Hi, I'd like you to start on a small talking robot toy for children from three up. Parents want something that drives about, spins on the spot, dances, and records a child's voice and says it back. We already have the 2.4 GHz handset, so the robot only needs to listen to it. It needs five buttons on the chest (record, play, talk, next, back), eyes that light up, and some reaction to a pat on the head. The arms should pose at least 40 degrees each way. We plan 100,000 a year. It has to leave the factory at about 7 dollars, electronics included, so please question every motor.

It must fit a box of 150 wide, 105 deep and 200 high, and stay under 400 g so a small child can carry it in one hand. It runs indoors on hard floors, at 0.1 to 0.2 m/s: quick enough to be fun, slow enough to catch. I want 20 minutes of play from a charge, through an ordinary USB-C lead. It shouldn't fall over on a ten-degree ramp.

Children will be rough with it. Whatever they carry it by, and the arms, should survive a 70 N pull in any direction. They'll shove it along the floor against its own drive, say with 30 N, and sooner or later one of them will put 200 N on it with a knee or a foot. It has to pass EN 71-1 and EN IEC 62115. The battery must be replaceable without soldering, but a child mustn't reach it without a tool, and no loose screw may be left lying about when it's open. How you make it and who supplies it is up to you.

**Design reasoning**

## What the floor and the child ask

At 350 g the toy weighs 3.4 N. A ten-degree climb takes 3.4 × sin 10° = 0.6 N, or 0.0036 N m on each of two wheels of 12 mm radius. The child sets the strength:

- a 30 N shove is 15 N at each tyre, or 0.18 N m back into each drive;
- 70 N fore and aft on a handle 108 mm above the neck joint is 7.5 N m;
- 200 N may land on one foot.

## Choosing how it moves, and on what supply

| Question | Chosen | Alternative, and why it loses |
|---|---|---|
| Travel | A driven wheel in each foot, steered by speed difference | Walking: shifting the weight over one foot takes 3.4 N × 37.6 mm = 0.13 N m, with more motors |
| Reduction | Four spur stages, 81:1 | Three stages like the first, 3.75:1 each, give 53:1 and 0.24 m/s, too fast. A single-start worm can't be driven backward, so every shove lands on locked teeth |
| Arms | Posed by hand, held by a rubber ring | Two more motors and gear trains, against the 7 dollar aim |
| Supply | One lithium polymer cell, 32 × 20 × 8 mm, 9 g | Three AAA cells are 31.5 mm high side by side; only 29.3 mm is free between charging panel and neck deck |

The wheels stand 75 mm apart. A free roller 50.5 mm ahead of each axle makes four points of support. In a spin the rollers slide sideways. They carry about 1.3 N, so at a friction of 0.2 they resist with 0.26 N × 50.5 mm = 13 N mm. The tyres can give about 60 N mm, so plain rollers do and castors aren't needed.

## A drive that can be pushed backward

A size 130 motor lies across each foot, with stages of 8:30, 9:27, 9:27 and 10:24 at module 0.5.

- **Speed:** 10,000 / 81 = 123 rpm, which on a 24 mm tyre is 0.155 m/s.
- **Torque:** 0.0006 N m × 81 × 0.65 = 0.032 N m running, and 0.063 at the current limit. The tyre slips at about 0.01 N m, so the motor has plenty in hand.
- **Shove:** 0.18 N m on the last wheel's 6 mm pitch radius is 30 N. Over a 3.8 mm face, with a form factor of 0.4, that is 30 / (3.8 × 0.5 × 0.4) = 39 MPa. Dry acetal bears about 65. The faces therefore grow from 1.3 to 3.8 mm along the train, and the last two stages have 25-degree teeth. The pinion against that wheel is nylon, though, which bears only about 45 when damp, so a slip clutch isn't ruled out yet.

The gears alternate between acetal and nylon, so no gear runs on its own material. Both feet take the same drive unit, so one set of tools serves both.

## A knee on one foot

The 2 mm axle runs in the gear case and under a post of the foot's dome, about 10 mm apart. If 200 N came through the wheel, the axle would see 200 × 10 / 4 / 0.785 = 640 MPa and bend. A skid under the sole therefore stands 1 mm off the floor. It grounds when the tyre is squashed, at an estimated 90 N or 290 MPa in the axle. The rest goes from the dome through a rib to the gear case, and through the sole to the floor.

## Carrying it by the head

The handle is an arch 22 mm wide on two struts, which are trapped in the seam of the head. The head ends in a hollow neck of 38 × 17.6 mm with flanges above and below a slot. The torso halves close their deck into that slot, overlapping the lower flange by 2.25 mm. A straight 70 N lift shears about 100 mm of deck edge, 1.6 mm thick, at 0.4 MPa. The fore-and-aft pull is the hard case, so webs tie the deck to the screw bosses beside the neck.

## Shoulders without motors

Each arm has an 8.6 mm peg trapped between the torso halves. An 8 × 1.5 mm ring gives the friction, and a lug stops the arm at 45 degrees each way. The ring's groove is in the torso, so the peg keeps 8 mm at its thinnest. A pull across the arm's tip, 22.7 mm from the axis, twists it to 16 × 1,590 / (π × 8³) = 16 MPa. The wall that carries the peg is 2.6 mm thick, where the rest of the arm has 1.5.

## Face, voice and keys

Four blue LEDs behind each eye (not drawn yet) shine through a diffuser and a black mask, behind a smoked visor. A 36 mm speaker sounds through 19 holes in the back of the head, and the microphone sits in a rubber boot at the chin. A copper foil under the crown pad feels the pat. The five keys are one moulding on springy arms over five tact switches.

## Materials and processes at 100,000 a year

At this volume moulds pay for every plastic piece. Torso, head and arms split on one upright plane, so their halves draw forward and backward.

| Pieces | Material | Process, and what it asks of the shape |
|---|---|---|
| Torso, head, arm halves; feet, soles; handle, struts; cell cover, speaker clamp | White ABS | Injection moulded; walls mostly 1.3 to 2 mm, drafted bosses |
| Collar, key web, ear caps, crown pad, handle cap, toe bands | Navy ABS | Injection moulded in colour, no paint |
| Eye mask, baffle, gear case and cover, wheels | Black ABS | Injection moulded |
| Visor; eye diffuser | PC; PS | Injection moulded, the visor in a polished tool |
| Pinion, second gear, axle gear, idler | Acetal | Injection moulded, gates sunk or clear of running faces |
| First and third gear | PA6 | The same |
| Tyre | TPE | Injection moulded, stripped off its core |
| Axle | C10C steel | Cut from wire, pointed, knurled, nickel plated |
| Foam pads | Foam | Die cut |
| Four boards | FR4 | Etched and reflowed; through-hole sockets and switches soldered afterwards |

Bought in are motors, cell, speaker, microphone and its boot, touch foil, switches, connectors, pins, rings and 41 screws.

## Leads and the cell

Seven cores run down the neck, and a pair runs through each leg stub with a loop in the heel, so a sole comes off with its motor still wired. Plugs on each board differ, except the two motors', which lie on their own sides. The cell has a flying connector and sits behind a screwed cover. The screw's shank slides 4.7 mm in the cover and its thread is 4 mm long, so it leaves the boss but stays in the cover.

## Putting it together

1. Build each drive, screw it to its sole, add idler and toe band, and close the foot.
2. Build the eyes into the head front and the speaker into the rear. Lay handle, crown pad and ear caps in the seam, and close the head.
3. Screw keys and main board into the torso front. Lay in feet, arms and head, plug in the leads, and close the back.
4. Fit the cell and its cover last. For service, the cell comes out with one screw.

## Check against the brief

- **Box:** met, 136 × 93 × 181 mm over feet, head and handle cap.
- **Mass under 400 g:** met on the estimate of 350 g.
- **Speed:** open. 0.155 m/s at 3.7 V and about 0.18 with a full cell are at rated load. On the level the motor turns faster, so that must be measured and, above 0.2, held down by the controller.
- **USB-C lead:** open. The socket's mouth is level with its panel, whose 7.6 mm high recess takes a plug of 6.5. The two 5.1 kΩ resistors that a C-to-C lead needs aren't in the model yet and must be added to the USB board.
- **20 minutes:** to be tested. 1.48 Wh / 3.8 W = 23 minutes with a new cell, but one that has lost a fifth of its capacity gives under 19. Before release the cell must grow to 430 mAh, or the draw fall to 3.5 W.
- **Arms 40 degrees each way:** met, 45.
- **Handset, voice, spin, five keys, eyes, pat:** provided for; to be tested.
- **Ten-degree ramp:** to be tested. With the centre of mass an estimated 67 mm up, it may lie up to 19.5 − 67 × tan 10° = 7.7 mm behind the middle. Its true place must be worked out first, and quick starts uphill with it.
- **70 N on the handle:** missed. Fore and aft I estimate 25 MPa in the deck, and 40 in two sharp inside corners, which is close to what ABS bears. The model still has both corners sharp. Before release they must be rounded and their stress worked out again, together with that of the deck's ends, which the shoulder rings' grooves cut into. Then the pull must be tested.
- **70 N on the arms:** to be tested. The 16 MPa of twist relies on the cemented seam. Pulled outward, with the arm's tip 25 mm from the root, the peg bears 32 × 70 × 25 / (π × 8³) = 35 MPa in bending. One of 7 mm would bear 52, and the skin of its root would yield. The neck deck leaves no room for a thicker one than 8 mm, so the outward pull is the first to test. The ring seat's notch, the 2.6 mm wall and the stop lug aren't in these sums and must be added beforehand.
- **30 N shove:** to be tested; damp nylon is weaker than acetal. The root of the third gear's pinion must be calculated first, and its face and the axle gear's widened if it passes 45 MPa.
- **200 N on a foot:** to be tested, once the tyre's squash is measured: 290 MPa is about all that drawn C10C bears. For head, handle and arms the sum is still to be done.
- **Cell:** met; it needs a screwdriver, unplugs, and leaves no loose screw.
- **EN 71-1, EN IEC 62115:** to be tested.
- **100,000 a year:** not shown. Moulding suits it, but cavities, cycle times and the driving of 41 screws have to be planned.
- **7 dollars:** not costed. Only two motors, hand-posed arms, a shared drive and no encoders serve it. Every part and the assembly must still be priced.

The skid's 1 mm clearance is the price of a thin axle: this robot is for hard floors, not carpet.

design.py (build123d, millimetres) builds the pieces and their assembly, and ends with product, the parts list, where each made piece names the folder of its shop programs. Its other words: bodies: what moves as one, the first standing still; joins: how the copies of a body hold; joints: a tree, each at 0 in the pose drawn; holds_by: the pair that keeps a setting, or hand, or load; stops: copies that meet at the end of a range; couples: gears, screws, belts and cables; followers: pushed along until they touch; rolls: how it runs on the floor; cables: drawn only; order: each copy with the way it comes from, and how far; show: about six seconds of the product at work; along: threaded on before the wire is fixed; limbs: a latch, tab or flap that bends as part of its piece; yearly: how many are made in a year; spec: the ratings, loads, sizes and flows of such a product; turn: leaves its place by turning; drives: what moves each axis. Part 1 of 3:

FILE: design.py
"""Talking toy robot on two driven wheels: moulded shells, a geared motor in each foot, arms posed by hand."""
import math
from functools import cache

from build123d import *

# The 2.4 GHz handset that steers the robot is a unit of its own and is left out

X, Y, Z = Vector(1, 0, 0), Vector(0, 1, 0), Vector(0, 0, 1)
FRONT, REAR = -1, 1  # the way that each half shell lies from the seam, along Y
SIDES = (1, -1)  # the robot's left and right, along X
DRAFT = 0.7  # degrees, on bosses, ribs and bores
GAP = 0.15  # between mouldings that lie in one another
RIB, THIN_RIB = 1.3, 0.9  # the thin one stands behind glossy faces, where a thicker would sink
LEAD_IN = 0.4  # on pegs, bores and slots that are put together blind
LIP_HIGH, LIP_OUT, LIP_IN = 1.2, 1.05, 1.95  # the seam's lip, and how far under the skin its flanks lie
COVE = 0.6  # the radius of inside corners between walls
SHUT_LEAN = 3.5  # degrees, where the steel of a mould shuts on steel
GATE_FLAT = 0.7  # an edge that lies close to another piece is cut back so far, to make room for its gate's stub
BOARD_T = 1.2

# Self-tapping screws of 2.3 and their bosses
SCREW_D, SCREW_HEAD_D, SCREW_HEAD_H = 2.3, 4.4, 1.9
SHORT, LONG = 6, 8
PILOT_D, CLEAR_D, BOSS_D = 1.85, 2.6, 4.6
WELL_D, WELL_BOSS_D, WELL_FLOOR = 5, 7.4, 1.3

# Head; heights count from the ears' axis
HEAD_Z = 113
HEAD_A, HEAD_B, HEAD_C, HEAD_DROP = 57.2, 44.6, 46.7, 0.6  # half width, depth and height; its middle under the ears
HEAD_FULL = 2.43  # 2 would be an ellipsoid
HEAD_PAST = 2  # each half's widest line lies so far past the seam, for draft
HEAD_WALL = 2
HEAD_SCREWS = [(s * x, z) for x, z in ((25.5, 34), (27, -30)) for s in SIDES]
HEAD_BOSS_Y = -12
HEAD_LIPS = [(22, 37, 30, 50), (22, 60, -50, -23)]  # stretches of the seam: x from, to, z from, to
WINDOW = [(0, 29.8), (14, 29.5), (26, 28.3), (36, 25.3), (44, 19.8), (48.8, 11), (50.4, 0.5), (49.4, -8), (46.4, -14.3), (41.5, -18.1), (33, -19.4), (18, -19.2), (0, -19)]
BEVEL_WIDE, BEVEL_DEEP = 2.6, 1.1
MIC_Z, MIC_HOLE = -33.8, 2
MIC_D, MIC_H, BOOT_D, BOOT_H, MIC_SEAT = 6, 2.7, 8, 4, -24
EAR_FOOT, EAR_FOOT_R, EAR_FACE, EAR_FACE_R, EAR_BLEND = 50, 22.6, 60.7, 16.8, 1.2
EAR_R, EAR_RIM, EAR_TOP, EAR_WALL = 15.5, 63.9, 65.3, 1.5
EAR_SLOTS, EAR_SLOT_W = [(-6.5, 11), (0, 17), (6.5, 11)], 2  # height, length
EAR_FLANGE_R, EAR_FLANGE, EAR_BORE_R, EAR_LIP = 16.7, (56.1, 57.9), 13.4, 1.1
RAIL_W, RAIL_IN, RAIL_FOOT, RAIL_TOP = 23, 44, 12, 38.3
RAIL_ARC = [(56.4, RAIL_FOOT), (54, 28), (49.6, RAIL_TOP)]
CROWN_PLAN = [(16.2, 0), (15.6, 16), (11.5, 25.2)]  # its rear half mirrors the front
CROWN_RISE, CROWN_WALL, CROWN_BLEND = 1.2, 1.5, 0.9
CROWN_FOOT, CROWN_CEILING, CROWN_VAULT, CROWN_LUG_X, CROWN_LUG_Y = 38.6, 45.5, 66, 17.4, 5.6
FOIL_W, FOIL_L, FOIL_T = 16, 44, 0.1  # it runs under both ends of the pad, which a hand reaches beside the handle
NECK_A, NECK_B, NECK_FULL, NECK_WALL, NECK_FLANGE, NECK_FLANGE_T = 19, 8.8, 3, 1.9, 2.4, 1.8
SPEAKER_D, SPEAKER_SEAT, SPEAKER_RIM, SPEAKER_H, MAGNET_D = 36, 39, 2.5, 5.2, 16
SOUND_HOLE, SOUND_PITCH, CLAMP_X, CLAMP_T = 2, 5.5, 24, 1.6

# Face
VISOR_UNDER, VISOR_WALL, VISOR_LAP, VISOR_RIM = HEAD_WALL + 0.1, 1.4, 1.2, -14.5
MASK_UNDER, MASK_WALL = VISOR_UNDER + VISOR_WALL + 0.2, 1.2
VISOR_SCREWS = [(s * x, z) for x, z in ((10, 34.5), (17, -27.5)) for s in SIDES]
EYE_X, EYE_Z, EYE_R, EYE_BAND, EYE_SPLIT = 22.7, 2.2, 10.5, 2.7, 3
EYE_DOTS = [(-2.1, 2.1, 4.6), (2.6, -3.2, 3)]  # outward, up, diameter
DIFFUSER_Y, PLATE_T, PLATE_R, EYE_BOARD_Y = -31, 1.4, 13, -20.5
BAFFLE_SCREWS = [(0, EYE_Z + s * 8) for s in SIDES]
EYE_BOARD_SCREWS = [(s * 8.2, EYE_Z) for s in SIDES]

# Handle
ARCH_DROP = 1.5  # the arch's centre under the ears' axis
ARCH_TOP, ARCH_EDGE, ARCH_SEAM, ARCH_BELLY, ARCH_W, ARCH_WALL, ARCH_END = 65.4, 63.7, 62.6, 55.8, 22, 1.5, 41.9
ARCH_BLEND = 1
ARCH_SCREW_X, ARCH_SCREW_Z, ARCH_RIB_Y, ARCH_RIB_END = 20, 52.8, 3.2, 31
KNOB_A, KNOB_B, KNOB_SEAT, KNOB_TOP = 11.3, 9, 62.3, 67.5
KNOB_PEG_X, KNOB_PEG_D = 4.5, 2.4
STRUT_X, STRUT_Z, STRUT_DIVE, STRUT_W, STRUT_T = 39.8, 45.8, 55, 16, 3.6
STRUT_ENDS, STRUT_NECKS, STRUT_NECK_W, STRUT_CORNER = (-3.8, 15), [(-1.65, 0.15), (11, 12.8)], 10, 1.5  # along it from the arch's end

# Torso; heights count from the floor
TORSO_ROWS = [(13.7, 3, 3), (14.3, 9, 8), (16, 16, 14.5), (19, 23, 21), (24, 29.5, 26.5), (31, 33.7, 29.6), (39, 35, 30.6), (48, 34.1, 30.2), (57, 31.6, 29), (64, 28.3, 27.5), (70, 24, 25.5)]  # height, half width, depth of the chest
BACK_SHARE = 0.9  # the back's depth beside the chest's
TORSO_PAST, TORSO_WALL = 0.7, 2
RIM = [(-34, 61.3), (0, 65.6), (34, 65)]  # the neckline from the side: y, z
BIB = [(0, 26.4), (8.2, 27.4), (15.7, 30.8), (20.6, 35.6), (23.8, 44), (25.2, 54), (24.6, 62), (20.5, 67), (10, 68), (0, 68)]
BIB_RISE, BIB_BEVEL = 0.9, 1.9
COLLAR_ROWS = [(60.75, 27.6, -27.4, 24), (73, 22.9, -25.6, 20.6)]  # height, half width, front, rear
COLLAR_WALL = 1.6
DECK_Z, DECK_T, DECK_RIB_X = 59.6, 1.7, 22.4
TORSO_SCREW, LEG_SCREW, TORSO_BOSS_Y = (23.3, 50), (26, 36.3), -6
TORSO_LIPS = [(25, 40, 33.5, 44.5), (0.8, 6, 10, 20)]
KEY_Z, KEY_D, KEY_IN, KEY_OUT, KEY_SPOKE, KEY_PROUD, KEY_PLAY = 41.7, 7.3, 6.3, 12, 3.6, 0.7, 0.25
WEB_Y, WEB_T, WEB_POST, WEB_ARM, WEB_FRAME, KEY_WALL, KEY_NUB = -21.3, 1.1, 12.2, (13, 14.3), (15.3, 16.4), 1.1, 0.5
KEY_PITCH, KEY_SLACK = 9.2, 0.25  # the slack outlasts the scatter of the switches' height
TACT_SIZE, TACT_BODY, TACT_H, TACT_STEM, TACT_TRAVEL = 6, 3.5, 4.3, 3.5, 0.25  # 6 x 6 tact switch
KEY_BOARD_Y = WEB_Y + WEB_T + KEY_NUB + KEY_SLACK + TACT_H
KEY_BOARD_SIZE = 31
KEY_SCREWS = [(s * WEB_POST, KEY_Z + s * WEB_POST) for s in SIDES]
KEY_POSTS = KEY_SCREWS + [(-x, z) for x, z in KEY_SCREWS]  # the board only rests on the last two
KEY_SPOTS = {"record": (0, 0), "next": (KEY_PITCH, 0), "play": (0, KEY_PITCH), "back": (-KEY_PITCH, 0), "talk": (0, -KEY_PITCH)}
MAIN_BOARD_Y = -9.2
MAIN_OUTLINE = [(13, 25), (22.6, 31), (22.6, 45.5), (18.4, 47.5), (18.4, 56)]  # its +X half
MAIN_SCREWS = [(s * 19.5, 42) for s in SIDES]
JST = {"PH": (2, 3.9, 4.5, 6, 8), "ZH": (1.5, 3, 3.5, 4.5, 6)}  # top entry: pitch, length beyond the poles, width, height, top of the plug
PH_PITCH, SOCKET_WALL, PLUG_GRIP = JST["PH"][0], 0.5, 0.04
# Series, poles, x, z. On each board no plug fits another's socket, but for the motors', which lie on their own sides
SOCKETS = {"head": ("PH", 7, 0, 52.6), "usb": ("PH", 4, 8, 28.2), "keys": ("PH", 3, -6, 28.2), "left": ("PH", 2, 13, 46.6), "right": ("PH", 2, -13, 46.6)}
EYE_SOCKETS = {"microphone": ("PH", 3, -11.2, EYE_Z - 9.6), "speaker": ("PH", 2, 5, EYE_Z + 9.5), "touch": ("ZH", 2, -5, EYE_Z + 10)}
LINK_SOCKET, LINK_PLUG, LINK_OUT, LINK_Z = (6.8, 4.6, 11), (5.2, 3.2, 9.5), 4.5, 48.2  # the cell's flying connector, Molex 51006 and 51005: width, thickness, length
CELL_W, CELL_H, CELL_T = 32, 20, 8  # 802030 pouch cell, 2 longer for its protection board
BAY_Z, BAY_FLOOR, BAY_PLAY, BAY_WALL, LEDGE = 44.4, 9, 0.6, 1.7, 0.9
COVER_T, COVER_SCREW_Z, COVER_SEAT, COVER_EAR_R, TONGUE_X, TONGUE_W = 1.4, 59, 21.6, 3.8, 8, 4
HATCH_Z, HATCH_SIZE, LEAD_GROOVE = 39, (10, 7), (0.7, 3.6)  # the way of the board's supply lead into the bay, and past the cell's end
# The cover's screw has a relieved shank, on which it slides 4.7 in the cover: its 4 of thread leave the boss before they meet the cover's hole
CAPTIVE_L, CAPTIVE_NECK, CAPTIVE_HOLE, CAPTIVE_ROOM = 10, (1.6, 6), 1.9, 3.1
PAD_T, PAD_FITTED, PAD_W, PAD_H, PAD_CORNER, LINK_BED = 3, 2.2, 20, 14, 2, 0.3  # the last is how far the connector is pressed into it
PANEL_Z, PANEL_Y, PANEL_W, PANEL_H = 25.6, 20, 25, 7.6
LAMP_X, LAMP_HOLE = -1.2, 2  # the charging lamp
USB_X, USB_W, USB_H, USB_LONG, USB_MOUTH = 5.7, 8.94, 3.26, 6.8, (8.34, 2.56, 6.2)  # USB Type-C receptacle
SLIDE_X, SLIDE_BODY, SLIDE_KNOB, SLIDE_REACH, SLIDE_TRAVEL = -7.2, (8.6, 3.7, 3.6), 1.5, 11.6, 2  # the knob stands 1 proud of the back
USB_BOARD_Y = PANEL_Y - USB_LONG
USB_OUTLINE = [(10.5, 21.3), (17.8, 27.2), (17.8, 31.6)]  # its +X half
USB_SCREWS = [(s * 15, 28.8) for s in SIDES]

# Arms
ARM_X, ARM_Z, ARM_HANG = 39.9, 50.8, 37
ARM_A, ARM_B, ARM_C, ARM_WALL = 7.2, 11.6, 17, 1.5
ARM_ROOT_WALL = 2.6  # the flat wall that carries the shoulder peg; it bears a child prising the arm outward
ARM_POSTS, ARM_POST_D, ARM_PIN_D, ARM_PIN_H = [(1.8, 4), (0, -8.5)], 3.8, 1.8, 2.2
SHOULDER_X, SHOULDER_Z, SHOULDER_TIP, SWING = 32.65, 55, 20, 45
SHOULDER_PAD, SHOULDER_PAD_W, PEG_D, PEG_PLAY, PEG_FLANGE_D, PEG_FLANGE_T = 4.4, 13.4, 8.6, 0.3, 11, 1.8
RING_BORE, RING_CORD, RING_GROOVE, RING_SQUEEZE, RING_AT = 8, 1.5, 1.9, 0.25, 2.55  # its groove is in the torso, so that the peg stays thick
LUG_R, STOP_T = 8.5, 2.6  # the lug on the flange, and the rib that stops it

# Feet; each about the point of the floor under its crown
FOOT_X = 37.6
FOOT_A, FOOT_TOE, FOOT_HEEL, FOOT_WALL = 30.2, 47.8, 38.5, 1.7
SKIRT_Z, BAND_TOP, FOOT_TOP, BAND_W = 2.7, 11.1, 32.2, 40.8
BAND_TRUE = 9  # the height at which the band is BAND_W wide
STUB_X, STUB_W, STUB_D, STUB_TOP, STUB_WALL = 23, 15, 12, 41, 1.5
SOLE_T, SOLE_BOSS_Z, BAND_TAB_T, BAND_PLAY = 1.3, 9, 1.2, 0.08
SOLE_TOP = SKIRT_Z + SOLE_T
SOLE_SCREWS = [(0, -40.6), (23, 8), (-23, 8)]
WHEEL_Y, WHEEL_R, WHEEL_W, TYRE_T, TREADS = 19.5, 12, 6, 2.4, 24
IDLER_Y, IDLER_R, IDLER_W, IDLER_PIN_D, IDLER_PIN_L, IDLER_REST = -31, 5, 6, 2, 14, 5.3
AXLE_REST, SKID_Z, SKID_W = -5.6, 1, 2  # the axle's bearing beyond the wheel, and the skid that grounds when the tyre is squashed

# Drive: four spur stages, the wheel's axle last
MODULE, BACKLASH = 0.5, 0.1
STAGES = [(8, 30), (9, 27), (9, 27), (10, 24)]  # teeth of pinion and wheel
# The last two stages have wide, thick-rooted teeth, which bear a child pushing the robot along against its motors
FACES, PRESSURES, SHIFTS, PINION_TIPS = [1.3, 1.6, 2.4, 3.8], [20, 20, 25, 25], [0.45, 0.45, 0.35, 0.2], [0.75, 0.75, 0.8, 0.8]
STAGE_RISE = [18, -19, 15, -25]  # degrees by which each next axis lies above the last
FACE_GAPS = [0.3, 0.6, 0.3]  # from each wheel to the next; the third gear's gate passes through the wide one
PINION_W, PIN_D, PIN_L, AXLE_D, AXLE_L = 2.6, 1.5, 12, 2, 26
GATE_WELL, GATE_WELL_DEEP = (2.7, 4.5), 0.5  # the sunk ring in each wheel's flat face, which keeps the gate's stub off the next gear
TYRE_STRETCH, KNURL_PRESS, RUN = 0.03, 0.03, 0.15  # the share by which the tyre is moulded small; interference under a knurl; running play
MESH_IN, PIN_FLOAT, PIN_PRESS = 0.06, 0.3, 0.02  # the axes stand so much closer than the pitch circles, as the play parts them under load; room at a pin's end; its interference
PIN_PLAY = 0.1  # in the cover, whose holes and the case's scatter against each other
CASE_X, CASE_END, CASE_SIDE, CASE_LID_T, END_PLAY = 3.5, 1.8, 1.2, 1.3, 0.4
STAGE_X = [CASE_X + CASE_END + END_PLAY + sum(FACES[:k] + FACE_GAPS[:k]) for k in range(len(STAGES))]
CASE_LID_X = STAGE_X[-1] + FACES[-1] + END_PLAY
CASE_BACK = CASE_LID_X + CASE_LID_T
CASE_OUTLINE, CASE_CORNER = [(-25.8, 4.1), (27.4, 4.1), (27.4, 17), (14.2, 24.8), (-11, 25.8), (-25.8, 21.6)], 6  # y, z
CASE_GATE = (CASE_LID_X, CASE_OUTLINE[1][0], WHEEL_R)
CASE_SCREWS = [(-20.8, 13), (3.2, 22.8)]
CASE_EARS, CASE_EAR_Z, CASE_EAR_T, CASE_EAR_W = [(-1.5, 2.2), (21.3, -12)], 10, 1.4, 6.4
CASE_REST = (11, 25.1)  # y, z of the rib by which the foot bears on the case
CASE_ROOM = 0.35  # between the gear cover and the foot's dome
MOTOR_D, MOTOR_FLATS, MOTOR_L, MOTOR_NOSE, MOTOR_TAIL, MOTOR_SHAFT = 20.1, 15.1, 25, (6.15, 1.7), (10, 2.3), 9.4  # size 130
MOTOR_TAGS, MOTOR_CORNER, CRADLE_L, CRADLE_WALL = (22, 4, 1.3), 1, 12, 1.1
MOTOR_RPM, MOTOR_RATED, MOTOR_PEAK, GEARS_PASS = 10000, 0.0006, 0.0012, 0.65  # at 3.7 V; N m, the peak at the bridges' limit of 0.6 A
RATIO = math.prod(wheel / pinion for pinion, wheel in STAGES)


def cos(degrees):
    return math.cos(math.radians(degrees))


def sin(degrees):
    return math.sin(math.radians(degrees))


def tan(degrees):
    return math.tan(math.radians(degrees))


def gear_axes():
    """y and z of the motor, the three pins and the axle."""
    axes = [(WHEEL_Y, WHEEL_R)]
    for teeth, rise in zip(STAGES[::-1], STAGE_RISE[::-1]):
        apart = MODULE * sum(teeth) / 2 - MESH_IN
        axes.insert(0, (axes[0][0] - apart * cos(rise), axes[0][1] - apart * sin(rise)))
    return axes


def gear_turns():
    """How each shaft is turned so that its teeth stand in the next one's gaps."""
    turns = [0]
    for (pinion, wheel), rise in zip(STAGES, STAGE_RISE):
        turns.append(rise + 180 - (180 - pinion * (rise - turns[-1])) / wheel)
    return turns


AXES = gear_axes()
MOTOR_Y, MOTOR_Z = AXES[0]
SHOULDER = Plane((SHOULDER_X, 0, SHOULDER_Z), x_dir=Y, z_dir=(cos(SHOULDER_TIP), 0, sin(SHOULDER_TIP)))
STRUT = Plane((STRUT_X, 0, STRUT_Z), x_dir=(cos(STRUT_DIVE), 0, -sin(STRUT_DIVE)), z_dir=(sin(STRUT_DIVE), 0, cos(STRUT_DIVE)))
ARCH_AXIS = Axis((0, 0, -ARCH_DROP), Y)


# ---------------------------------------------------------------- forms that many pieces share

def facing(y):
    """A plane at this y, seen from the front: its x and y are X and Z, and its normal points forward."""
    return Plane.XZ.offset(-y)


def pair(shape):
    return [shape, shape.mirror(Plane.YZ)]


def post(at, way, d, length, draft=DRAFT):
    """A round bar from this point, where it is d across; it narrows by the draft, and a negative one widens it."""
    plane = Plane(Vector(at), z_dir=way)
    return Solid.make_cone(d / 2, d / 2 - length * tan(draft), length, plane) if draft else Solid.make_cylinder(d / 2, length, plane)


def rib(at, way, across, wide, thick, length, draft=DRAFT):
    """A flat bar from this point, drafted like a post."""
    plane, less = Plane(Vector(at), x_dir=across, z_dir=way), 2 * length * tan(draft)
    return Solid.make_loft([Wire.make_rect(wide, thick, plane), Wire.make_rect(wide - less, thick - less, plane.offset(length))], ruled=True)


def peg(at, way, d, length, draft=DRAFT):
    """A post with a lead-in on its tip."""
    shank = length - LEAD_IN
    return post(at, way, d, shank, draft).fuse(post(Vector(at) + way * shank, way, d - 2 * shank * tan(draft), LEAD_IN, 40))


def funnel(at, way, d):
    """The lead-in of a hole that runs this way from its mouth."""
    return post(at, way, d + 2 * LEAD_IN, LEAD_IN + 0.1, 45)


def cross(at, along_x, along_y, length):
    """An upright post of two crossed thin ribs."""
    return rib(at, Z, X, along_x, THIN_RIB, length, -0.5).fuse(rib(at, Z, Y, along_y, THIN_RIB, length, -0.5))


def block(xs, ys, zs):
    return Solid.make_box(*(abs(b - a) for a, b in (xs, ys, zs)), Plane(tuple(map(min, (xs, ys, zs)))))


def pilot(at, way, deep):
    """The hole that a screw cuts its thread in, with its lead-in."""
    return post(at, way, PILOT_D, deep, 0.55).fuse(post(at, way, SCREW_D, 0.4, 35))


def cored(at, inside, side=FRONT):
    """The pilot hole of a boss in a half shell, cored on down to the wall."""
    x, y, z = at
    return pilot(at, Y * side, min(abs(on_skin(inside, x, z, side)[0].Y - y) - 0.2, 10 * PILOT_D))


def well(seat, way, deep):
    """A screw's clearance hole from its seat on, and the sunk well behind its head."""
    return [post(seat, way, CLEAR_D, WELL_FLOOR, 0), post(seat, -way, WELL_D, deep, -DRAFT)]


def loop(points):
    return Wire([Edge.make_spline([Vector(p) for p in points], periodic=True, parameters=list(range(len(points) + 1)))])


def both_sides(half):
    """A closed outline, clockwise from the top or anticlockwise from the bottom, from its +X half."""
    return half + [(-x, z) for x, z in half[::-1] if x]


def full(angle, power):
    """The point of a superellipse of radius 1 that lies in this direction."""
    r = (abs(cos(angle)) ** power + abs(sin(angle)) ** power) ** (-1 / power)
    return r * cos(angle), r * sin(angle)


def coved(solid, way, radius=COVE):
    """The solid with the rim of its farthest face this way rounded; cut out of a piece, it leaves round inside corners."""
    return solid.fillet(radius, solid.faces().sort_by(Axis((0, 0, 0), way))[-1].edges())


def stretched(solid, x=1, y=1, z=1):
    return solid.transform_geometry(Matrix([[x, 0, 0, 0], [0, y, 0, 0], [0, 0, z, 0]]))


def oval(z, a, front, rear):
    return Wire.make_ellipse(a, (rear - front) / 2, Plane((0, (front + rear) / 2, z)))


@cache
def skull(inset=0.0, side=FRONT):
    """The head's skin on that side, or a face so far under it, lofted from ear to ear; side 0 spans the seam."""
    a, b, c = HEAD_A - inset, HEAD_B + (HEAD_PAST if side else -0.6 * HEAD_PAST) - inset, HEAD_C - inset
    ring = [full(k * 15 - 90 * (not side), HEAD_FULL) for k in range(24)]
    rows = [full(6 + k * 12, HEAD_FULL) for k in range(15)]
    return Solid.make_loft([loop([(a * x, -side * HEAD_PAST - (side or 1) * b * r * u, c * r * v - HEAD_DROP) for u, v in ring]) for x, r in rows])


@cache
def belly(inset=0.0, side=FRONT):
    """The torso's skin on that side, or a face so far under it, lofted from the bottom up."""
    wires, share = [], BACK_SHARE if side == REAR else 1
    for k, (z, a, b) in enumerate(TORSO_ROWS):
        below, above = TORSO_ROWS[max(k - 1, 0)], TORSO_ROWS[min(k + 1, len(TORSO_ROWS) - 1)]
        out = Vector(above[0] - below[0], below[1] - above[1]).normalized() * inset
        wires.append(loop([((a - out.X) * sin(turn), -side * (TORSO_PAST + (b * share + TORSO_PAST - out.X) * cos(turn)), z - out.Y) for turn in range(0, 360, 20)]))
    return Solid.make_loft(wires)


@cache
def dome(inset=0.0, low=SKIRT_Z):
    """A foot's skin, or a face so far under it: a turned dome on a drafted skirt, stretched to toe and heel."""
    a, high = FOOT_A - inset, FOOT_TOP - BAND_TOP - inset
    with BuildPart() as half:
        with BuildSketch(Plane.XZ):
            with BuildLine():
                arc = [(a * cos(turn), BAND_TOP + high * sin(turn)) for turn in range(0, 91, 15)]
                Spline(*arc, tangents=[(-tan(1), 1), (-1, 0)])
                Polyline(arc[-1], (0, low), (a + tan(1) * (BAND_TOP - low), low), arc[0])
            make_face()
        revolve(axis=Axis.Z, revolution_arc=180)
    heel, toe = (stretched(half.part.solid(), y=(long - inset) / a) for long in (FOOT_HEEL, FOOT_TOE))
    return heel.fuse(toe.rotate(Axis.Z, 180))


def on_skin(skin, x, z, side=FRONT):
    """Where a line along Y meets this skin on that side, and the way out there."""
    return max(skin.find_intersection_points(Axis((x, -100, z), Y)), key=lambda hit: side * hit[0].Y)


def bevelled(skin, outline, steps, back, ahead):
    """A bar along Y whose flank follows the skin round an outline; steps: (outward along the skin, out of it)."""
    spots = [on_skin(skin, x, z) for x, z in outline]
    middle = sum((p for p, _ in spots), Vector()) / len(spots)
    ways = [(spots[(k + 1) % len(spots)][0] - spots[k - 1][0]).cross(n).normalized() for k, (_, n) in enumerate(spots)]
    outward = math.copysign(1, ways[0].dot(spots[0][0] - middle))
    rings = [[p + way * outward * wide + n * high for (p, n), way in zip(spots, ways)] for wide, high in steps]
    flat = lambda ring, y: [(p.X, y, p.Z) for p in ring]
    return Solid.make_loft([loop(r) for r in (flat(rings[0], back), *rings, flat(rings[-1], ahead))], ruled=True)


def seam_lip(skin, stretches, room=0.0):
    """The front shell's lip along these stretches of the seam; with room, the rear shell's rebate for it."""
    cut = lambda inset: section(Part([skin(inset)]), Plane.XZ).face()
    with BuildSketch(Plane.XZ) as zones:
        for x0, x1, z0, z1 in stretches:
            with Locations(*[(s * (x0 + x1) / 2, (z0 + z1) / 2) for s in SIDES]):
                Rectangle(x1 - x0 + 4 * room, z1 - z0 + 4 * room)
    ring = cut(LIP_OUT - room) - cut(LIP_IN + 5 * room)
    return [Solid.extrude(face, Y * (LIP_HIGH + 2 * room)) for face in (ring & zones.sketch).faces()]


# ---------------------------------------------------------------- head

def ear_bore(side, more=0.0):
    """The seat of an ear cap: its bore, the pocket for its flange with a flat, and the sound hole behind."""
    middle, wide = sum(EAR_FLANGE) / 2, EAR_FLANGE[1] - EAR_FLANGE[0] + 3 * GAP + 2 * more
    slot = rib((middle, -side, 0), Y * side, X, wide, 3 * EAR_R, 1 + EAR_R + 2 * GAP + more, 0.55)
    pocket = post((EAR_FOOT, 0, 0), X, 2 * (EAR_FLANGE_R + GAP + more), EAR_FACE - EAR_FOOT, 0) & slot
    return [post((EAR_FOOT, 0, 0), X, 2 * (EAR_BORE_R + more), middle - EAR_FOOT, 0), pocket.solid(), post((middle, 0, 0), X, 2 * (EAR_R + GAP + more), EAR_FACE + 1 - middle, 0)]


def ear_ring():
    with BuildPart() as ring:
        add(Solid.make_cone(EAR_FOOT_R, EAR_FACE_R, EAR_FACE - EAR_FOOT, Plane.YZ.offset(EAR_FOOT)))
        fillet(ring.faces().sort_by(Axis.X)[-1].edges(), EAR_BLEND)
    return ring.part.solid()


def ear_hollow(side, more=0.0):
    """Cores the ear ring out to the head's wall, up to the lip behind the cap's flange"""
    slope, start, end = (EAR_FOOT_R - EAR_FACE_R) / (EAR_FACE - EAR_FOOT), EAR_FOOT - 2, EAR_FLANGE[0] - 1.5 * GAP - EAR_LIP + more
    r = EAR_FOOT_R - (HEAD_WALL - more) * math.hypot(1, slope)
    cone = Solid.make_cone(r + 2 * slope, r - (EAR_FACE - EAR_FOOT) * slope, EAR_FACE - start, Plane.YZ.offset(start))
    return (cone & rib((end - 10, -side, 0), Y * side, X, 20, 4 * r, 2 * r, 0.55)).solid()


def rail(side, inset=0.0):
    """The raised band that runs up from an ear and takes the handle's strut; with inset, its hollow."""
    wires, inner = [], RAIL_IN - 2 * inset
    for share, lower in ((0, 0), (0.5, 0.35), (1, 1.2)):
        y, lean = side * (share * (RAIL_W / 2 - inset) - 0.1 * bool(inset)), share * RAIL_W / 2 * tan(1)
        arc = [(x - lower - inset, y, z - lean) for x, z in RAIL_ARC]
        corners = [arc[-1], (inner + lean, y, RAIL_TOP - lean), (inner + lean, y, RAIL_FOOT), arc[0]]
        wires.append(Wire([Edge.make_three_point_arc(*arc), *(Edge.make_line(a, b) for a, b in zip(corners, corners[1:]))]))
    return Solid.make_loft(wires)


def crown_outline(grow, draft):
    half = [(x, -y) for x, y in CROWN_PLAN[:0:-1]] + CROWN_PLAN
    with BuildPart() as bar:
        with BuildSketch(Plane.XY.offset(CROWN_FOOT - 4)) as plan:
            Polygon(*both_sides(half), align=None)
            offset(amount=grow, kind=Kind.INTERSECTION)
            fillet([v for v in plan.vertices() if abs(v.Y) > 1], 3 + grow)
        extrude(amount=18, taper=draft)
    return bar.part.solid()


def neck_ring(grow, z):
    return loop([((NECK_A + grow) * u, (NECK_B + grow) * v, z) for u, v in (full(90 + k * 15, NECK_FULL) for k in range(24))])


def neck(grow, z0, z1):
    """The wide, full neck, between two heights."""
    return Solid.extrude(Face(neck_ring(grow, z0)), Z * (z1 - z0))


NECK_SLOT = (DECK_Z - DECK_T / 2 - GAP, DECK_Z + DECK_T / 2 + GAP)
NECK_END, NECK_TOP = NECK_SLOT[0] - NECK_FLANGE_T, HEAD_Z - HEAD_C + 6


def head_neck(grow, z0, z1):
    return neck(grow, z0 - HEAD_Z, z1 - HEAD_Z)


def neck_flange(side, face, way):
    """A flange from this face of the deck's slot, down or up, drafted, with a lead-in for the deck."""
    rows = [(NECK_FLANGE - 2 * LEAD_IN, -LEAD_IN), (NECK_FLANGE, LEAD_IN), (NECK_FLANGE, NECK_FLANGE_T + 1)]
    disc = Solid.make_loft([neck_ring(grow, face + way * z - HEAD_Z) for grow, z in rows], ruled=True)
    return (disc & rib((0, -side * 0.5, face + way * NECK_FLANGE_T / 2 - HEAD_Z), Y * side, X, 4 * NECK_A, NECK_FLANGE_T, 2 * NECK_B, 0.55)).solid()


def strut_bar(grow=0.0):
    """A strut in its own frame: a strap, round beneath, with a neck near each end."""
    half, (start, end) = STRUT_W / 2 + grow, STRUT_ENDS
    with BuildPart() as bar:
        with BuildSketch(Plane.YZ.offset(start - grow)):
            with BuildLine():
                Polyline((-half, -1.1 - grow), (-half, grow - 0.15), (0, grow), (half, grow - 0.15), (half, -1.1 - grow))
                ThreePointArc((half, -1.1 - grow), (0, -STRUT_T - grow), (-half, -1.1 - grow))
            make_face()
        extrude(amount=end - start + 2 * grow)
        for u0, u1 in STRUT_NECKS:
            for s in SIDES:
                add(block((u0 + grow, u1 - grow), (s * (STRUT_NECK_W / 2 + grow), s * STRUT_W), (-STRUT_W, 1)), mode=Mode.SUBTRACT)
    return bar.part.solid()


def strut_pocket(side, more=0.0):
    """The room of a strut in the rail, which is hollow from the strut's neck down to the ear."""
    start = STRUT_NECKS[1][1] - GAP
    hollow = rail(side, HEAD_WALL - more) & (STRUT.location * rib((start + 7.5, -side, 0), Y * side, X, 15.2, 30, RAIL_W / 2, 0.55))
    # Under the strut, a sill keeps the hollow from breaking through the skin at the rail's foot
    sill = STRUT.location * rib((start, -side, -2 * STRUT_T), Y * side, X, 2 * (RIB - more), 3 * STRUT_T - 2 * more, RAIL_W / 2 + 1, -0.55)
    # The slot's sharp edge on top of the rail is blunted, most at the seam
    edge = STRUT_X + (STRUT_Z - RAIL_TOP) / tan(STRUT_DIVE)
    blunt = rib((edge, -side, RAIL_TOP), Y * side, X, 1.3 + 2 * more, 2, STRUT_W / 2 + 1, SHUT_LEAN)
    return [(STRUT.location * strut_bar(GAP + more)).fuse(blunt), hollow.solid().cut(sill)]


def head_half(side, inside):
    """Either half of the head, with the ear rings, rails, neck and seats that both have."""
    with BuildPart() as ribs:
        # The crown pad stands on two ribs
        add(pair(rib((CROWN_PLAN[1][0] - 0.6, side, CROWN_FOOT - 2.6), Y * side, X, RIB - 0.2, 4.6, 32, -0.5)))
        add(inside)
        add(skull(HEAD_WALL / 2, side), mode=Mode.INTERSECT)
    with BuildPart() as half:
        add(skull(0, side))
        add(pair(ear_ring()))
        add(head_neck(0, NECK_END + 1, NECK_TOP - 2))
        add([neck_flange(side, face, way) for face, way in zip(NECK_SLOT, (-1, 1))])
        split(bisect_by=Plane.XZ, keep=Keep.TOP if side == FRONT else Keep.BOTTOM)
        add(pair(rail(side)))
        add(skull(HEAD_WALL, side), mode=Mode.SUBTRACT)
        add(pair(ear_hollow(side)), mode=Mode.SUBTRACT)
        add([s for seat in ear_bore(side) + strut_pocket(side) for s in pair(seat)], mode=Mode.SUBTRACT)
        add([crown_outline(GAP, 0), head_neck(-NECK_WALL, NECK_END - 1, NECK_TOP)], mode=Mode.SUBTRACT)
        add(ribs.part)
    return half.part


def window():
    over = 0.4
    return bevelled(skull(HEAD_WALL), both_sides(WINDOW), [(0, -0.5), (0, HEAD_WALL - BEVEL_DEEP), (BEVEL_WIDE * (1 + over), HEAD_WALL + over * BEVEL_DEEP)], -5, -60)


def make_head_front():
    bosses = [(x, HEAD_BOSS_Y, z) for x, z in HEAD_SCREWS] + [(x, VISOR_RIM - VISOR_WALL, z) for x, z in VISOR_SCREWS]
    mouth = Vector(0, MIC_SEAT + BOOT_H, MIC_Z)
    mic_tube = post(mouth, -Y, BOOT_D + 2.4, 20, -DRAFT).cut(post(mouth, -Y, BOOT_D, BOOT_H), post(mouth, -Y, MIC_D + 0.4, 20), funnel(mouth, -Y, BOOT_D))
    with BuildPart() as shell:
        add(head_half(FRONT, [mic_tube, *(post(at, -Y, BOSS_D, 25, -DRAFT) for at in bosses)]))
        add(window(), mode=Mode.SUBTRACT)
        add([cored(at, skull(HEAD_WALL)) for at in bosses], mode=Mode.SUBTRACT)
        add(post(mouth, -Y, MIC_HOLE, 20, 0), mode=Mode.SUBTRACT)
        add(seam_lip(skull, HEAD_LIPS))
    return shell.part


CLAMP_Y = SPEAKER_SEAT - SPEAKER_H - PAD_FITTED


def make_head_rear():
    """The whole back of the head"""
    rim = Vector(0, SPEAKER_SEAT - SPEAKER_RIM, 0)
    seat = post(rim, Y, SPEAKER_D + 2.8, 10, -DRAFT).cut(post(rim, Y, SPEAKER_D + 2 * GAP, SPEAKER_RIM, 0), post(rim, Y, SPEAKER_D - 2, 10))
    clamp_bosses = [(s * CLAMP_X, CLAMP_Y, 0) for s in SIDES]
    with BuildPart() as shell:
        add(head_half(REAR, [seat, *(post(at, Y, BOSS_D, 12, -DRAFT) for at in clamp_bosses), *(post((x, HEAD_BOSS_Y, z), Y, WELL_BOSS_D, 55, -DRAFT) for x, z in HEAD_SCREWS)]))
        add([hole for x, z in HEAD_SCREWS for hole in well((x, HEAD_BOSS_Y + WELL_FLOOR, z), -Y, 55)], mode=Mode.SUBTRACT)
        add([pilot(at, Y, LONG - CLAMP_T + 1) for at in clamp_bosses], mode=Mode.SUBTRACT)
        with BuildSketch(facing(SPEAKER_SEAT)):
            Circle(SOUND_HOLE / 2)
            for ring in (1, 2):
                with PolarLocations(ring * SOUND_PITCH, ring * 6):
                    Circle(SOUND_HOLE / 2)
        extrude(amount=-10, mode=Mode.SUBTRACT)
        add(seam_lip(skull, HEAD_LIPS, 0.1), mode=Mode.SUBTRACT)
    return shell.part


def make_ear_cap():
    (x0, x1), inner = EAR_FLANGE, EAR_R - EAR_WALL
    with BuildPart() as cap:
        with BuildSketch():
            with BuildLine():
                Polyline((EAR_RIM - EAR_WALL, inner - 1.2), (EAR_RIM - 2.6, inner - 0.2), (x0, inner), (x0, EAR_FLANGE_R - LEAD_IN), (x0 + LEAD_IN, EAR_FLANGE_R),
                         (x1 - LEAD_IN, EAR_FLANGE_R), (x1, EAR_FLANGE_R - LEAD_IN), (x1, EAR_R), (EAR_RIM - 1.6, EAR_R - 0.15))
                RadiusArc((EAR_RIM - 1.6, EAR_R - 0.15), (EAR_RIM, EAR_R - 1.6), 1.9)
                TangentArc((EAR_TOP, 0), (EAR_RIM, EAR_R - 1.6), tangent=(0, 1))
                Line((EAR_TOP, 0), (EAR_TOP - EAR_WALL, 0))
                TangentArc((EAR_TOP - EAR_WALL, 0), (EAR_RIM - EAR_WALL, inner - 1.2), tangent=(0, 1))
            make_face()
        revolve(axis=Axis.X)
        # Two flats on the flange keep the slots level
        add([block((x0 - 1, x1 + 1), (s * (EAR_R + GAP), s * 20), (-10, 10)) for s in SIDES], mode=Mode.SUBTRACT)
        # A third keeps the gate's stub off the head
        split(bisect_by=Plane.XY.offset(GATE_FLAT - EAR_FLANGE_R), keep=Keep.TOP)
        with BuildSketch(Plane.YZ.offset(EAR_FACE)):
            for z, length in EAR_SLOTS:
                with Locations((0, z)):
                    SlotOverall(length, EAR_SLOT_W)
        extrude(amount=6, mode=Mode.SUBTRACT)
    return cap.part


def vault(inset=0.0):
    """The smooth arch under the crown pad, which the foil is stuck to"""
    return post((-HEAD_A, 0, CROWN_CEILING - CROWN_VAULT), X, 2 * (CROWN_VAULT - inset), 2 * HEAD_A, 0)


def make_crown_pad():
    with BuildPart() as hollow:
        add(crown_outline(-CROWN_WALL, 1))
        add(skull(CROWN_WALL - CROWN_RISE, 0), mode=Mode.INTERSECT)
        fillet(hollow.faces().sort_by(Axis.Z)[-1].edges(), CROWN_WALL / 2)
        add(vault(), mode=Mode.INTERSECT)
    with BuildPart() as lugs:
        # Four lugs reach under the head's wall
        for s in SIDES:
            add(pair(rib((CROWN_LUG_X, s * CROWN_LUG_Y, CROWN_FOOT), Z, X, 4.2, RIB + 0.1, 7, 1)))
        add(skull(HEAD_WALL + GAP, 0), mode=Mode.INTERSECT)
    with BuildPart() as pad:
        add(crown_outline(0, 1))
        add(skull(-CROWN_RISE, 0), mode=Mode.INTERSECT)
        fillet(pad.faces().sort_by(Axis.Z)[-1].edges(), CROWN_BLEND)
        split(bisect_by=Plane.XY.offset(CROWN_FOOT), keep=Keep.TOP)
        add(lugs.part)
        add(hollow.part, mode=Mode.SUBTRACT)
    return pad.part


def make_speaker_clamp():
    with BuildPart() as clamp:
        with BuildSketch(facing(CLAMP_Y)):
            SlotCenterToCenter(2 * CLAMP_X, 7)
            Circle(MAGNET_D / 2)
            with GridLocations(2 * CLAMP_X, 0, 2, 1):
                Circle(CLEAR_D / 2, mode=Mode.SUBTRACT)
        extrude(amount=CLAMP_T)
        with BuildSketch(facing(CLAMP_Y - CLAMP_T)):
            with GridLocations(0, 4.4, 1, 2):
                Rectangle(2 * CLAMP_X - 8, RIB - 0.2)
        extrude(amount=2, taper=1)
    return clamp.part


# ---------------------------------------------------------------- face

def window_ring(grow, y):
    points = both_sides(WINDOW)
    ways = [Vector(points[k - 1][1] - points[(k + 1) % len(points)][1], points[(k + 1) % len(points)][0] - points[k - 1][0]).normalized() for k in range(len(points))]
    return loop([(x + grow * way.X, y, z + grow * way.Y) for (x, z), way in zip(points, ways)])


def face_cup(under, grow, back):
    """What lies so far under the face and inside the window's outline, drafted, back to this y."""
    return (skull(under) & Solid.make_loft([window_ring(grow, back), window_ring(grow - 0.6, -HEAD_B - 4)], ruled=True)).solid()


def face_ears(y, thick):
    """Four screw ears round the rim of visor and mask, forward of this y"""
    with BuildPart() as ears:
        with BuildSketch(facing(y)):
            for x, z in VISOR_SCREWS:
                with Locations((x, z - math.copysign(4, z))):
                    SlotCenterToCenter(8, 6.4, rotation=90)
            with Locations(*VISOR_SCREWS):
                Circle(CLEAR_D / 2, mode=Mode.SUBTRACT)
        extrude(amount=thick)
    return ears.part


def eyes(grow):
    """Both eyes: two arcs and two dots each."""
    with BuildSketch() as pattern:
        for s in SIDES:
            with Locations((s * EYE_X, EYE_Z)):
                Circle(EYE_R + grow)
                Circle(EYE_R - EYE_BAND - grow, mode=Mode.SUBTRACT)
                Rectangle(3 * EYE_R, EYE_SPLIT - 2 * grow, mode=Mode.SUBTRACT)
                for x, z, d in EYE_DOTS:
                    with Locations((s * x, z)):
                        Circle(d / 2 + grow)
    return pattern.sketch


def make_visor():
    with BuildPart() as visor:
        add(face_cup(VISOR_UNDER, VISOR_LAP, VISOR_RIM))
        add(face_ears(VISOR_RIM, VISOR_WALL))
        add(coved(face_cup(VISOR_UNDER + VISOR_WALL, VISOR_LAP - VISOR_WALL, VISOR_RIM + 1), -Y, VISOR_WALL / 2), mode=Mode.SUBTRACT)
        # A lead-in for the mask, which clears the cove at its flange
        chamfer(visor.faces().sort_by(Axis.Y)[-1].inner_wires().sort_by(SortBy.LENGTH)[-1].edges(), LEAD_IN)
    return visor.part


MASK_LAP = VISOR_LAP - VISOR_WALL - 0.2


def make_eye_mask():
    bosses = [(x, DIFFUSER_Y, z) for x, z in BAFFLE_SCREWS]
    with BuildPart() as hollow:
        add(coved(face_cup(MASK_UNDER + MASK_WALL, MASK_LAP - MASK_WALL, VISOR_RIM + MASK_WALL + 1), -Y))
        add([post(at, -Y, BOSS_D, 12, -DRAFT) for at in bosses], mode=Mode.SUBTRACT)
    with BuildPart() as mask:
        add(coved(face_cup(MASK_UNDER, MASK_LAP, VISOR_RIM), -Y, COVE + MASK_WALL))
        extrude(Face(window_ring(VISOR_LAP, VISOR_RIM)), amount=MASK_WALL, dir=Y)
        # A cove at the flange's root
        add(Solid.make_loft([window_ring(MASK_LAP - 0.05 + COVE * (1 - sin(turn)), VISOR_RIM + 0.03 - COVE * (1 - cos(turn))) for turn in (0, 30, 60, 90)]))
        add(face_ears(VISOR_RIM + MASK_WALL, MASK_WALL))
        add(hollow.part, mode=Mode.SUBTRACT)
        add([pilot(at, -Y, 7.5) for at in bosses], mode=Mode.SUBTRACT)
        extrude(facing(DIFFUSER_Y + 2) * eyes(GAP), amount=20, dir=-Y, mode=Mode.SUBTRACT)
    return mask.part


def make_eye_diffuser():
    with BuildPart() as diffuser:
        # Light pipes fill the mask's windows, behind the smoked visor
        extrude(facing(DIFFUSER_Y) * eyes(0.06), amount=14, dir=-Y, taper=0.6)
        add(skull(MASK_UNDER), mode=Mode.INTERSECT)
        with BuildSketch(facing(DIFFUSER_Y)):
            with Locations((0, EYE_Z)):
                SlotCenterToCenter(2 * EYE_X, 2 * PLATE_R)
            with Locations(*BAFFLE_SCREWS):
                Circle(CLEAR_D / 2, mode=Mode.SUBTRACT)
        extrude(amount=-PLATE_T)
    return diffuser.part


def make_light_baffle():
    front, deep = DIFFUSER_Y + PLATE_T, EYE_BOARD_Y - DIFFUSER_Y - PLATE_T
    with BuildPart() as baffle:
        with BuildSketch(facing(front)):
            with Locations((0, EYE_Z)):
                SlotCenterToCenter(2 * EYE_X, 2 * PLATE_R)
        extrude(amount=-PLATE_T, taper=2)
        add([post((x, front, z), Y, CLEAR_D, PLATE_T, 0) for x, z in BAFFLE_SCREWS], mode=Mode.SUBTRACT)
        add([post((s * EYE_X, front, EYE_Z), Y, 2 * PLATE_R - 0.5, deep, 1) for s in SIDES])
        add([post((x, EYE_BOARD_Y, z), -Y, BOSS_D, deep, -DRAFT) for x, z in EYE_BOARD_SCREWS])
        add([post((s * EYE_X, front, EYE_Z), Y, 2 * PLATE_R - 3.2, deep, -DRAFT) for s in SIDES], mode=Mode.SUBTRACT)
        add([pilot((x, EYE_BOARD_Y, z), -Y, deep - PLATE_T) for x, z in EYE_BOARD_SCREWS], mode=Mode.SUBTRACT)
    return baffle.part


# ---------------------------------------------------------------- handle

def arch(profile, angle=46):
    """A section (y across, radius up) swept so far to each side over the head."""
    return Solid.revolve((Plane.YZ * profile).face().translate(-Z * ARCH_DROP), 2 * angle, ARCH_AXIS).rotate(ARCH_AXIS, -angle)


def trough(inset, above=0.0):
    """The round underside of the arch, ended square to the struts."""
    half, low = ARCH_W / 2 - inset, ARCH_BELLY + inset
    with BuildSketch() as profile:
        with BuildLine():
            Spline((-half, ARCH_SEAM), (-0.72 * half, low + 0.27 * (ARCH_SEAM - low)), (0, low), (0.72 * half, low + 0.27 * (ARCH_SEAM - low)), (half, ARCH_SEAM),
                   tangents=[(0.15, -1), (0.15, 1)], tangent_scalars=(1, 1))
            Polyline((half, ARCH_SEAM), *([(half, ARCH_SEAM + above), (-half, ARCH_SEAM + above)] if above else []), (-half, ARCH_SEAM))
        make_face()
    return arch(profile.sketch).cut(*pair(STRUT.location * block((-inset, 20), (-20, 20), (-20, 20))))


def strut_notch(more=0.0):
    """The seat of a strut's neck in the arch's end wall; its corners are round, as the pull on the handle tears at them."""
    half = STRUT_NECK_W / 2 + GAP + more
    notch = block((-ARCH_WALL - 1, 0), (-half, half), (-STRUT_T - 0.05 - more, 4))
    return STRUT.location * notch.fillet(STRUT_CORNER + more, notch.edges().filter_by(Axis.X).group_by(Axis.Z)[0])


ARCH_SCREWS = [(s * ARCH_SCREW_X, 0, ARCH_SCREW_Z) for s in SIDES]


def make_handle_lower():
    with BuildSketch() as ribs:
        with Locations((ARCH_RIB_Y, ARCH_SEAM - GAP)):
            Trapezoid(RIB, ARCH_SEAM - ARCH_BELLY, 89, align=(Align.CENTER, Align.MAX))
    with BuildPart() as hollow:
        add(trough(ARCH_WALL, 1))
        fillet([edge for edge in hollow.edges().filter_by(GeomType.BSPLINE) if abs(edge.center().X) > ARCH_RIB_END and abs(edge.center().Y) < 1], ARCH_WALL / 2)
        # Two ribs stiffen the arch
        add([(arch(ribs.sketch) & rib((0, 0, STRUT_Z - 4), Z, X, 2 * ARCH_RIB_END, ARCH_W, 25, 2)).rotate(Axis.Z, turn) for turn in (0, 180)], mode=Mode.SUBTRACT)
        fillet([edge for root in hollow.faces().sort_by(SortBy.AREA)[-1].inner_wires() for edge in root.edges()], COVE)
        add([post(Vector(at) + Z * WELL_FLOOR, -Z, WELL_BOSS_D, 8, -DRAFT) for at in ARCH_SCREWS], mode=Mode.SUBTRACT)
    with BuildPart() as lower:
        add(trough(0))
        add(hollow.part, mode=Mode.SUBTRACT)
        add(pair(strut_notch()), mode=Mode.SUBTRACT)
        add([hole for at in ARCH_SCREWS for hole in well(at, Z, 8)], mode=Mode.SUBTRACT)
    return lower.part


def lid_section(half, low, edge, top, blend=0.0):
    with BuildSketch() as profile:
        with BuildLine():
            Polyline((-half, edge), (-half, low), (half, low), (half, edge))
            ThreePointArc((half, edge), (0, top), (-half, edge))
        make_face()
        if blend:
            fillet(profile.vertices().group_by(Axis.Y)[-1], blend)
    return profile.sketch


def lid_hollow(more=0.0):
    sweep = arch(lid_section(ARCH_W / 2 - 2.9 + more, ARCH_SEAM - 2, ARCH_SEAM + 0.3 + more, ARCH_TOP - 1.6 + more))
    return pair((sweep & block((KNOB_A + 2 - more, STRUT_X - 1 + more), (-20, 20), (0, 80))).solid())


def make_handle_upper():
    lip = ARCH_W / 2 - ARCH_WALL - 0.3
    bosses = [Vector(at) + Z * WELL_FLOOR for at in ARCH_SCREWS]
    with BuildSketch() as lip_section:
        with Locations((lip - 0.55, ARCH_SEAM)):
            Rectangle(1, 1.6)
    with BuildPart() as upper:
        add(arch(lid_section(ARCH_W / 2, ARCH_SEAM, ARCH_EDGE, ARCH_TOP, ARCH_BLEND)))
        add(rib((0, 0, STRUT_Z - 4), Z, X, 2 * ARCH_END, 2 * ARCH_W, 30, 1), mode=Mode.INTERSECT)
        add(lid_hollow(), mode=Mode.SUBTRACT)
        # Lips and bosses inside
        add([arch(lip_section.sketch, 34).rotate(Axis.Z, turn) for turn in (0, 180)])
        add([post(at, Z, BOSS_D, 5.5, -DRAFT) for at in bosses])
        add([pilot(at, Z, 5.2) for at in bosses], mode=Mode.SUBTRACT)
        with BuildSketch(Plane.XY.offset(KNOB_SEAT)):
            Ellipse(KNOB_A + 0.1, KNOB_B + 0.1)
        extrude(amount=4, mode=Mode.SUBTRACT)
        add([post((s * KNOB_PEG_X, 0, KNOB_SEAT), -Z, KNOB_PEG_D + 0.1, 4, 0) for s in SIDES], mode=Mode.SUBTRACT)
    return upper.part

def make_handle_cap():
    def mound(inset):
        r, high = KNOB_A - inset, KNOB_TOP - inset
        with BuildPart() as turned:
            with BuildSketch(Plane.XZ):
                with BuildLine():
                    Polyline((0, high), (0, KNOB_SEAT), (r, KNOB_SEAT), (r - 0.05, KNOB_SEAT + 0.9))
                    TangentArc((0, high), (r - 0.05, KNOB_SEAT + 0.9), tangent=(1, 0))
                make_face()
            revolve(axis=Axis.Z)
        return stretched(turned.part.solid(), y=(KNOB_B - inset) / r)

    with BuildPart() as cap:
        add(mound(0))
        add(mound(1.4), mode=Mode.SUBTRACT)
        # Two pegs, cemented into the arch
        add([peg((s * KNOB_PEG_X, 0, KNOB_SEAT + 3.6), -Z, KNOB_PEG_D, 6, 0) for s in SIDES])
    return cap.part


def make_handle_strut():
    with BuildPart() as strut:
        add(strut_bar())
        # Lead-ins on the end that the head's halves close over
        chamfer([edge for edge in strut.edges().filter_by(Axis.Z) if edge.center().X > STRUT_NECKS[1][1] - GAP and abs(edge.center().Y) > STRUT_W / 2 - GAP], 2 * LEAD_IN)
    return strut.part


# ---------------------------------------------------------------- torso

def under_rim():
    """All that lies under the neckline."""
    return Solid.extrude(Face(Wire.make_polygon([(-45, y, z) for y, z in [(RIM[0][0], 0), *RIM, (RIM[-1][0], 0)]])), X * 90)


def foot_rooms(grow):
    return [dome(-grow).translate(X * s * FOOT_X) for s in SIDES]


def shoulder_bore(side, more=0.0):
    """The peg's bearing and the ring's groove; both flare at the seam, so that closing the torso doesn't pinch the ring."""
    def seat(d, z, length):
        flare = [(-side, d / 2 + LEAD_IN), (0, d / 2 + LEAD_IN), (side * d / 4, d / 2 - d / 12)]
        mouth = Face(Wire.make_polygon([(x, y, z) for x, y in flare + [(x, -y) for x, y in flare[::-1]]]))
        return post((0, 0, z), Z, d, length, 0).fuse(Solid.extrude(mouth, Z * length))

    groove = seat(RING_BORE + 2 * (RING_CORD - RING_SQUEEZE + more), -RING_AT - RING_GROOVE / 2 - more, RING_GROOVE + 2 * more)
    return SHOULDER.location * seat(PEG_D + PEG_PLAY + 2 * more, -SHOULDER_PAD - 1, SHOULDER_PAD + 2).fuse(groove)


def torso_half(side, skin, inside):
    """Either half of the torso, with the deck, shoulder bearings and leg seats that both have."""
    way = Y * side
    deck = rib((0, -side * 0.5, DECK_Z), way, X, 80, DECK_T - 0.1, 35, -0.55)
    with BuildPart() as room:
        add(belly(TORSO_WALL, side))
        add(deck.cut(neck(GAP, DECK_Z - 2, DECK_Z + 2)), mode=Mode.SUBTRACT)
        # The shoulder's pad lies a little low, as the deck closes the bearing above
        add(pair(SHOULDER.location * rib((-side * 0.5, -0.5, 3 - SHOULDER_PAD), X * side, Y, SHOULDER_PAD_W, 6, 16, -DRAFT)), mode=Mode.SUBTRACT)
        # The arm's lug ends its swing flat against this rib, level with the axis
        add(pair(SHOULDER.location * rib((side * (PEG_FLANGE_D / 2 + GAP), STOP_T / 2 + 0.03, -SHOULDER_PAD), X * side, Y, STOP_T, 2 * (PEG_FLANGE_T + GAP), 14, -0.6)), mode=Mode.SUBTRACT)
        # The robot's weight bears on the leg stubs through a rib on each side
        add(pair(rib((LEG_SCREW[0] + 2.5, side, STUB_TOP + 0.1 + THIN_RIB / 2), way, X, 10, THIN_RIB, 25, -0.5)), mode=Mode.SUBTRACT)
        # Beside each end of the neck's flange a web ties the deck to a screw boss; the front one is cut back for the rear's boss
        for y, low in ((0, TORSO_SCREW[1] + WELL_BOSS_D / 2 + 0.2), (TORSO_BOSS_Y, TORSO_SCREW[1] + 1)) if side == FRONT else ((0, TORSO_SCREW[1] + 1),):
            add(pair(rib((DECK_RIB_X, y, (DECK_Z + low) / 2), way, Z, DECK_Z - low, THIN_RIB + 0.1 - 2 * y * tan(0.5), 25, -0.5)), mode=Mode.SUBTRACT)
        add(inside, mode=Mode.SUBTRACT)
    with BuildPart() as half:
        add(skin)
        add(under_rim(), mode=Mode.INTERSECT)
        split(bisect_by=Plane.XZ, keep=Keep.TOP if side == FRONT else Keep.BOTTOM)
        add(room.part, mode=Mode.SUBTRACT)
        add(foot_rooms(GAP), mode=Mode.SUBTRACT)
        add([*pair(shoulder_bore(side)), collar_cone(GAP, 1).cut(deck.translate(Z * 0.02), ear_well(RIB + 0.02), cover_boss(0.02))], mode=Mode.SUBTRACT)
    return half.part


def keys(grow, corner=0.5):
    """The round key and the four sectors about it."""
    with BuildSketch() as pad:
        with Locations((0, KEY_Z)):
            Circle(KEY_OUT + grow)
            Circle(KEY_IN - grow, mode=Mode.SUBTRACT)
            for turn in (45, -45):
                Rectangle(3 * KEY_OUT, KEY_SPOKE - 2 * grow, rotation=turn, mode=Mode.SUBTRACT)
            fillet(pad.vertices(), corner + max(grow, 0))
            Circle(KEY_D / 2 + grow)
    return pad.sketch


TORSO_SCREWS = [(s * TORSO_SCREW[0], TORSO_BOSS_Y, TORSO_SCREW[1]) for s in SIDES]
LEG_BOSS_Y = STUB_D / 2 - STUB_WALL
LEG_SCREWS = [(s * LEG_SCREW[0], LEG_BOSS_Y, LEG_SCREW[1]) for s in SIDES]


def make_torso_front():
    over = 0.3
    bib = belly(-BIB_RISE) & bevelled(belly(), both_sides(BIB), [(BIB_BEVEL * (1 + over), -over * BIB_RISE), (-over * BIB_BEVEL, BIB_RISE * (1 + over))], 5, -50)
    main_bosses = [(x, MAIN_BOARD_Y, z) for x, z in MAIN_SCREWS]
    key_bosses = [(x, KEY_BOARD_Y, z) for x, z in KEY_POSTS]
    inside = [post(at, -Y, BOSS_D, 30, -0.6) for at in TORSO_SCREWS + main_bosses] + [peg((x, y - 30, z), Y, BOSS_D + 60 * tan(0.6), 30, 0.6) for x, y, z in LEG_SCREWS]
    inside += [post(at, -Y, BOSS_D, 8, -DRAFT) for at in key_bosses] + [post((x, WEB_Y, z), -Y, BOSS_D + 1.4, 8, -2) for x, _, z in key_bosses]
    with BuildPart() as shell:
        add(torso_half(FRONT, belly().fuse(bib), inside))
        add([peg((x, 0, z), Y, BOSS_D + 2 * y * tan(0.6), y, 0.6) for x, y, z in LEG_SCREWS])
        add([cored(at, belly(TORSO_WALL)) for at in TORSO_SCREWS + LEG_SCREWS + main_bosses + key_bosses], mode=Mode.SUBTRACT)
        extrude(facing(WEB_Y) * keys(KEY_PLAY), amount=15, dir=-Y, taper=-1, mode=Mode.SUBTRACT)
        add(seam_lip(belly, TORSO_LIPS))
    return shell.part


BAY_W, BAY_H = CELL_W + 2 * BAY_PLAY, CELL_H + 2 * BAY_PLAY
BAY_LOW = BAY_Z - BAY_H / 2


def pocket(z, wide, high, corner, y, cove=0.0):
    """A drafted pocket in the back, from its floor at y outward."""
    wires = [Wire.make_rect(wide + more, high + more, Plane((0, y + out, z), x_dir=X, z_dir=Y)) for out, more in ((0, 0), (25, 50 * tan(DRAFT)))]
    room = Solid.make_loft([Face(w).fillet_2d(corner, w.vertices()).outer_wire() for w in wires], ruled=True)
    return coved(room, -Y, cove) if cove else room


def cover_outline(grow):
    with BuildPart() as bar:
        with BuildSketch(facing(BAY_FLOOR)):
            with Locations((0, BAY_Z)):
                RectangleRounded(BAY_W + 2 * (LEDGE + grow), BAY_H + 2 * (LEDGE + grow), 2 + grow)
            with Locations((0, COVER_SCREW_Z - 3)):
                SlotCenterToCenter(6, 2 * (COVER_EAR_R + grow), rotation=90)
        extrude(amount=-25)
    return bar.part.solid()


def tongue_y():
    """The outer face of the cover's tongues, just inside the back's wall."""
    return on_skin(belly(TORSO_WALL, REAR), TONGUE_X + TONGUE_W / 2, BAY_LOW - 2.4, REAR)[0].Y - GAP


def tongue_slots(more=0.0):
    """The core's ways up to the wall, behind which the tongues catch."""
    return pair(rib((TONGUE_X, tongue_y() + GAP / 2, BAY_LOW - 1), -Y, X, TONGUE_W + 0.6 + 2 * more, 3.2 + 2 * more, tongue_y() - BAY_FLOOR + 3, -DRAFT))


def ear_well(grow=0.0):
    """The sunk seat of the cell cover's screw ear, open to the bay."""
    d, seat = 2 * (COVER_EAR_R + GAP + grow) - 0.4, COVER_SEAT - grow
    return post((0, seat, COVER_SCREW_Z), Y, d, 12, -DRAFT).fuse(rib((0, seat, COVER_SCREW_Z - 3), Y, X, d - 0.1, 6, 12, -DRAFT))


def cover_boss(grow=0.0):
    return post((0, COVER_SEAT - CAPTIVE_L - 0.2 - grow, COVER_SCREW_Z), Y, WELL_D + 0.2 + 2 * grow, CAPTIVE_L - 0.3, -1.5)


def cover_hole():
    """Room for the captive screw's thread to lie free in, and the pilot hole beyond."""
    free = CAPTIVE_NECK[1] - WELL_FLOOR
    return [post((0, COVER_SEAT, COVER_SCREW_Z), -Y, CAPTIVE_ROOM, free), pilot((0, COVER_SEAT - free, COVER_SCREW_Z), -Y, CAPTIVE_L - CAPTIVE_NECK[1] + 0.6)]
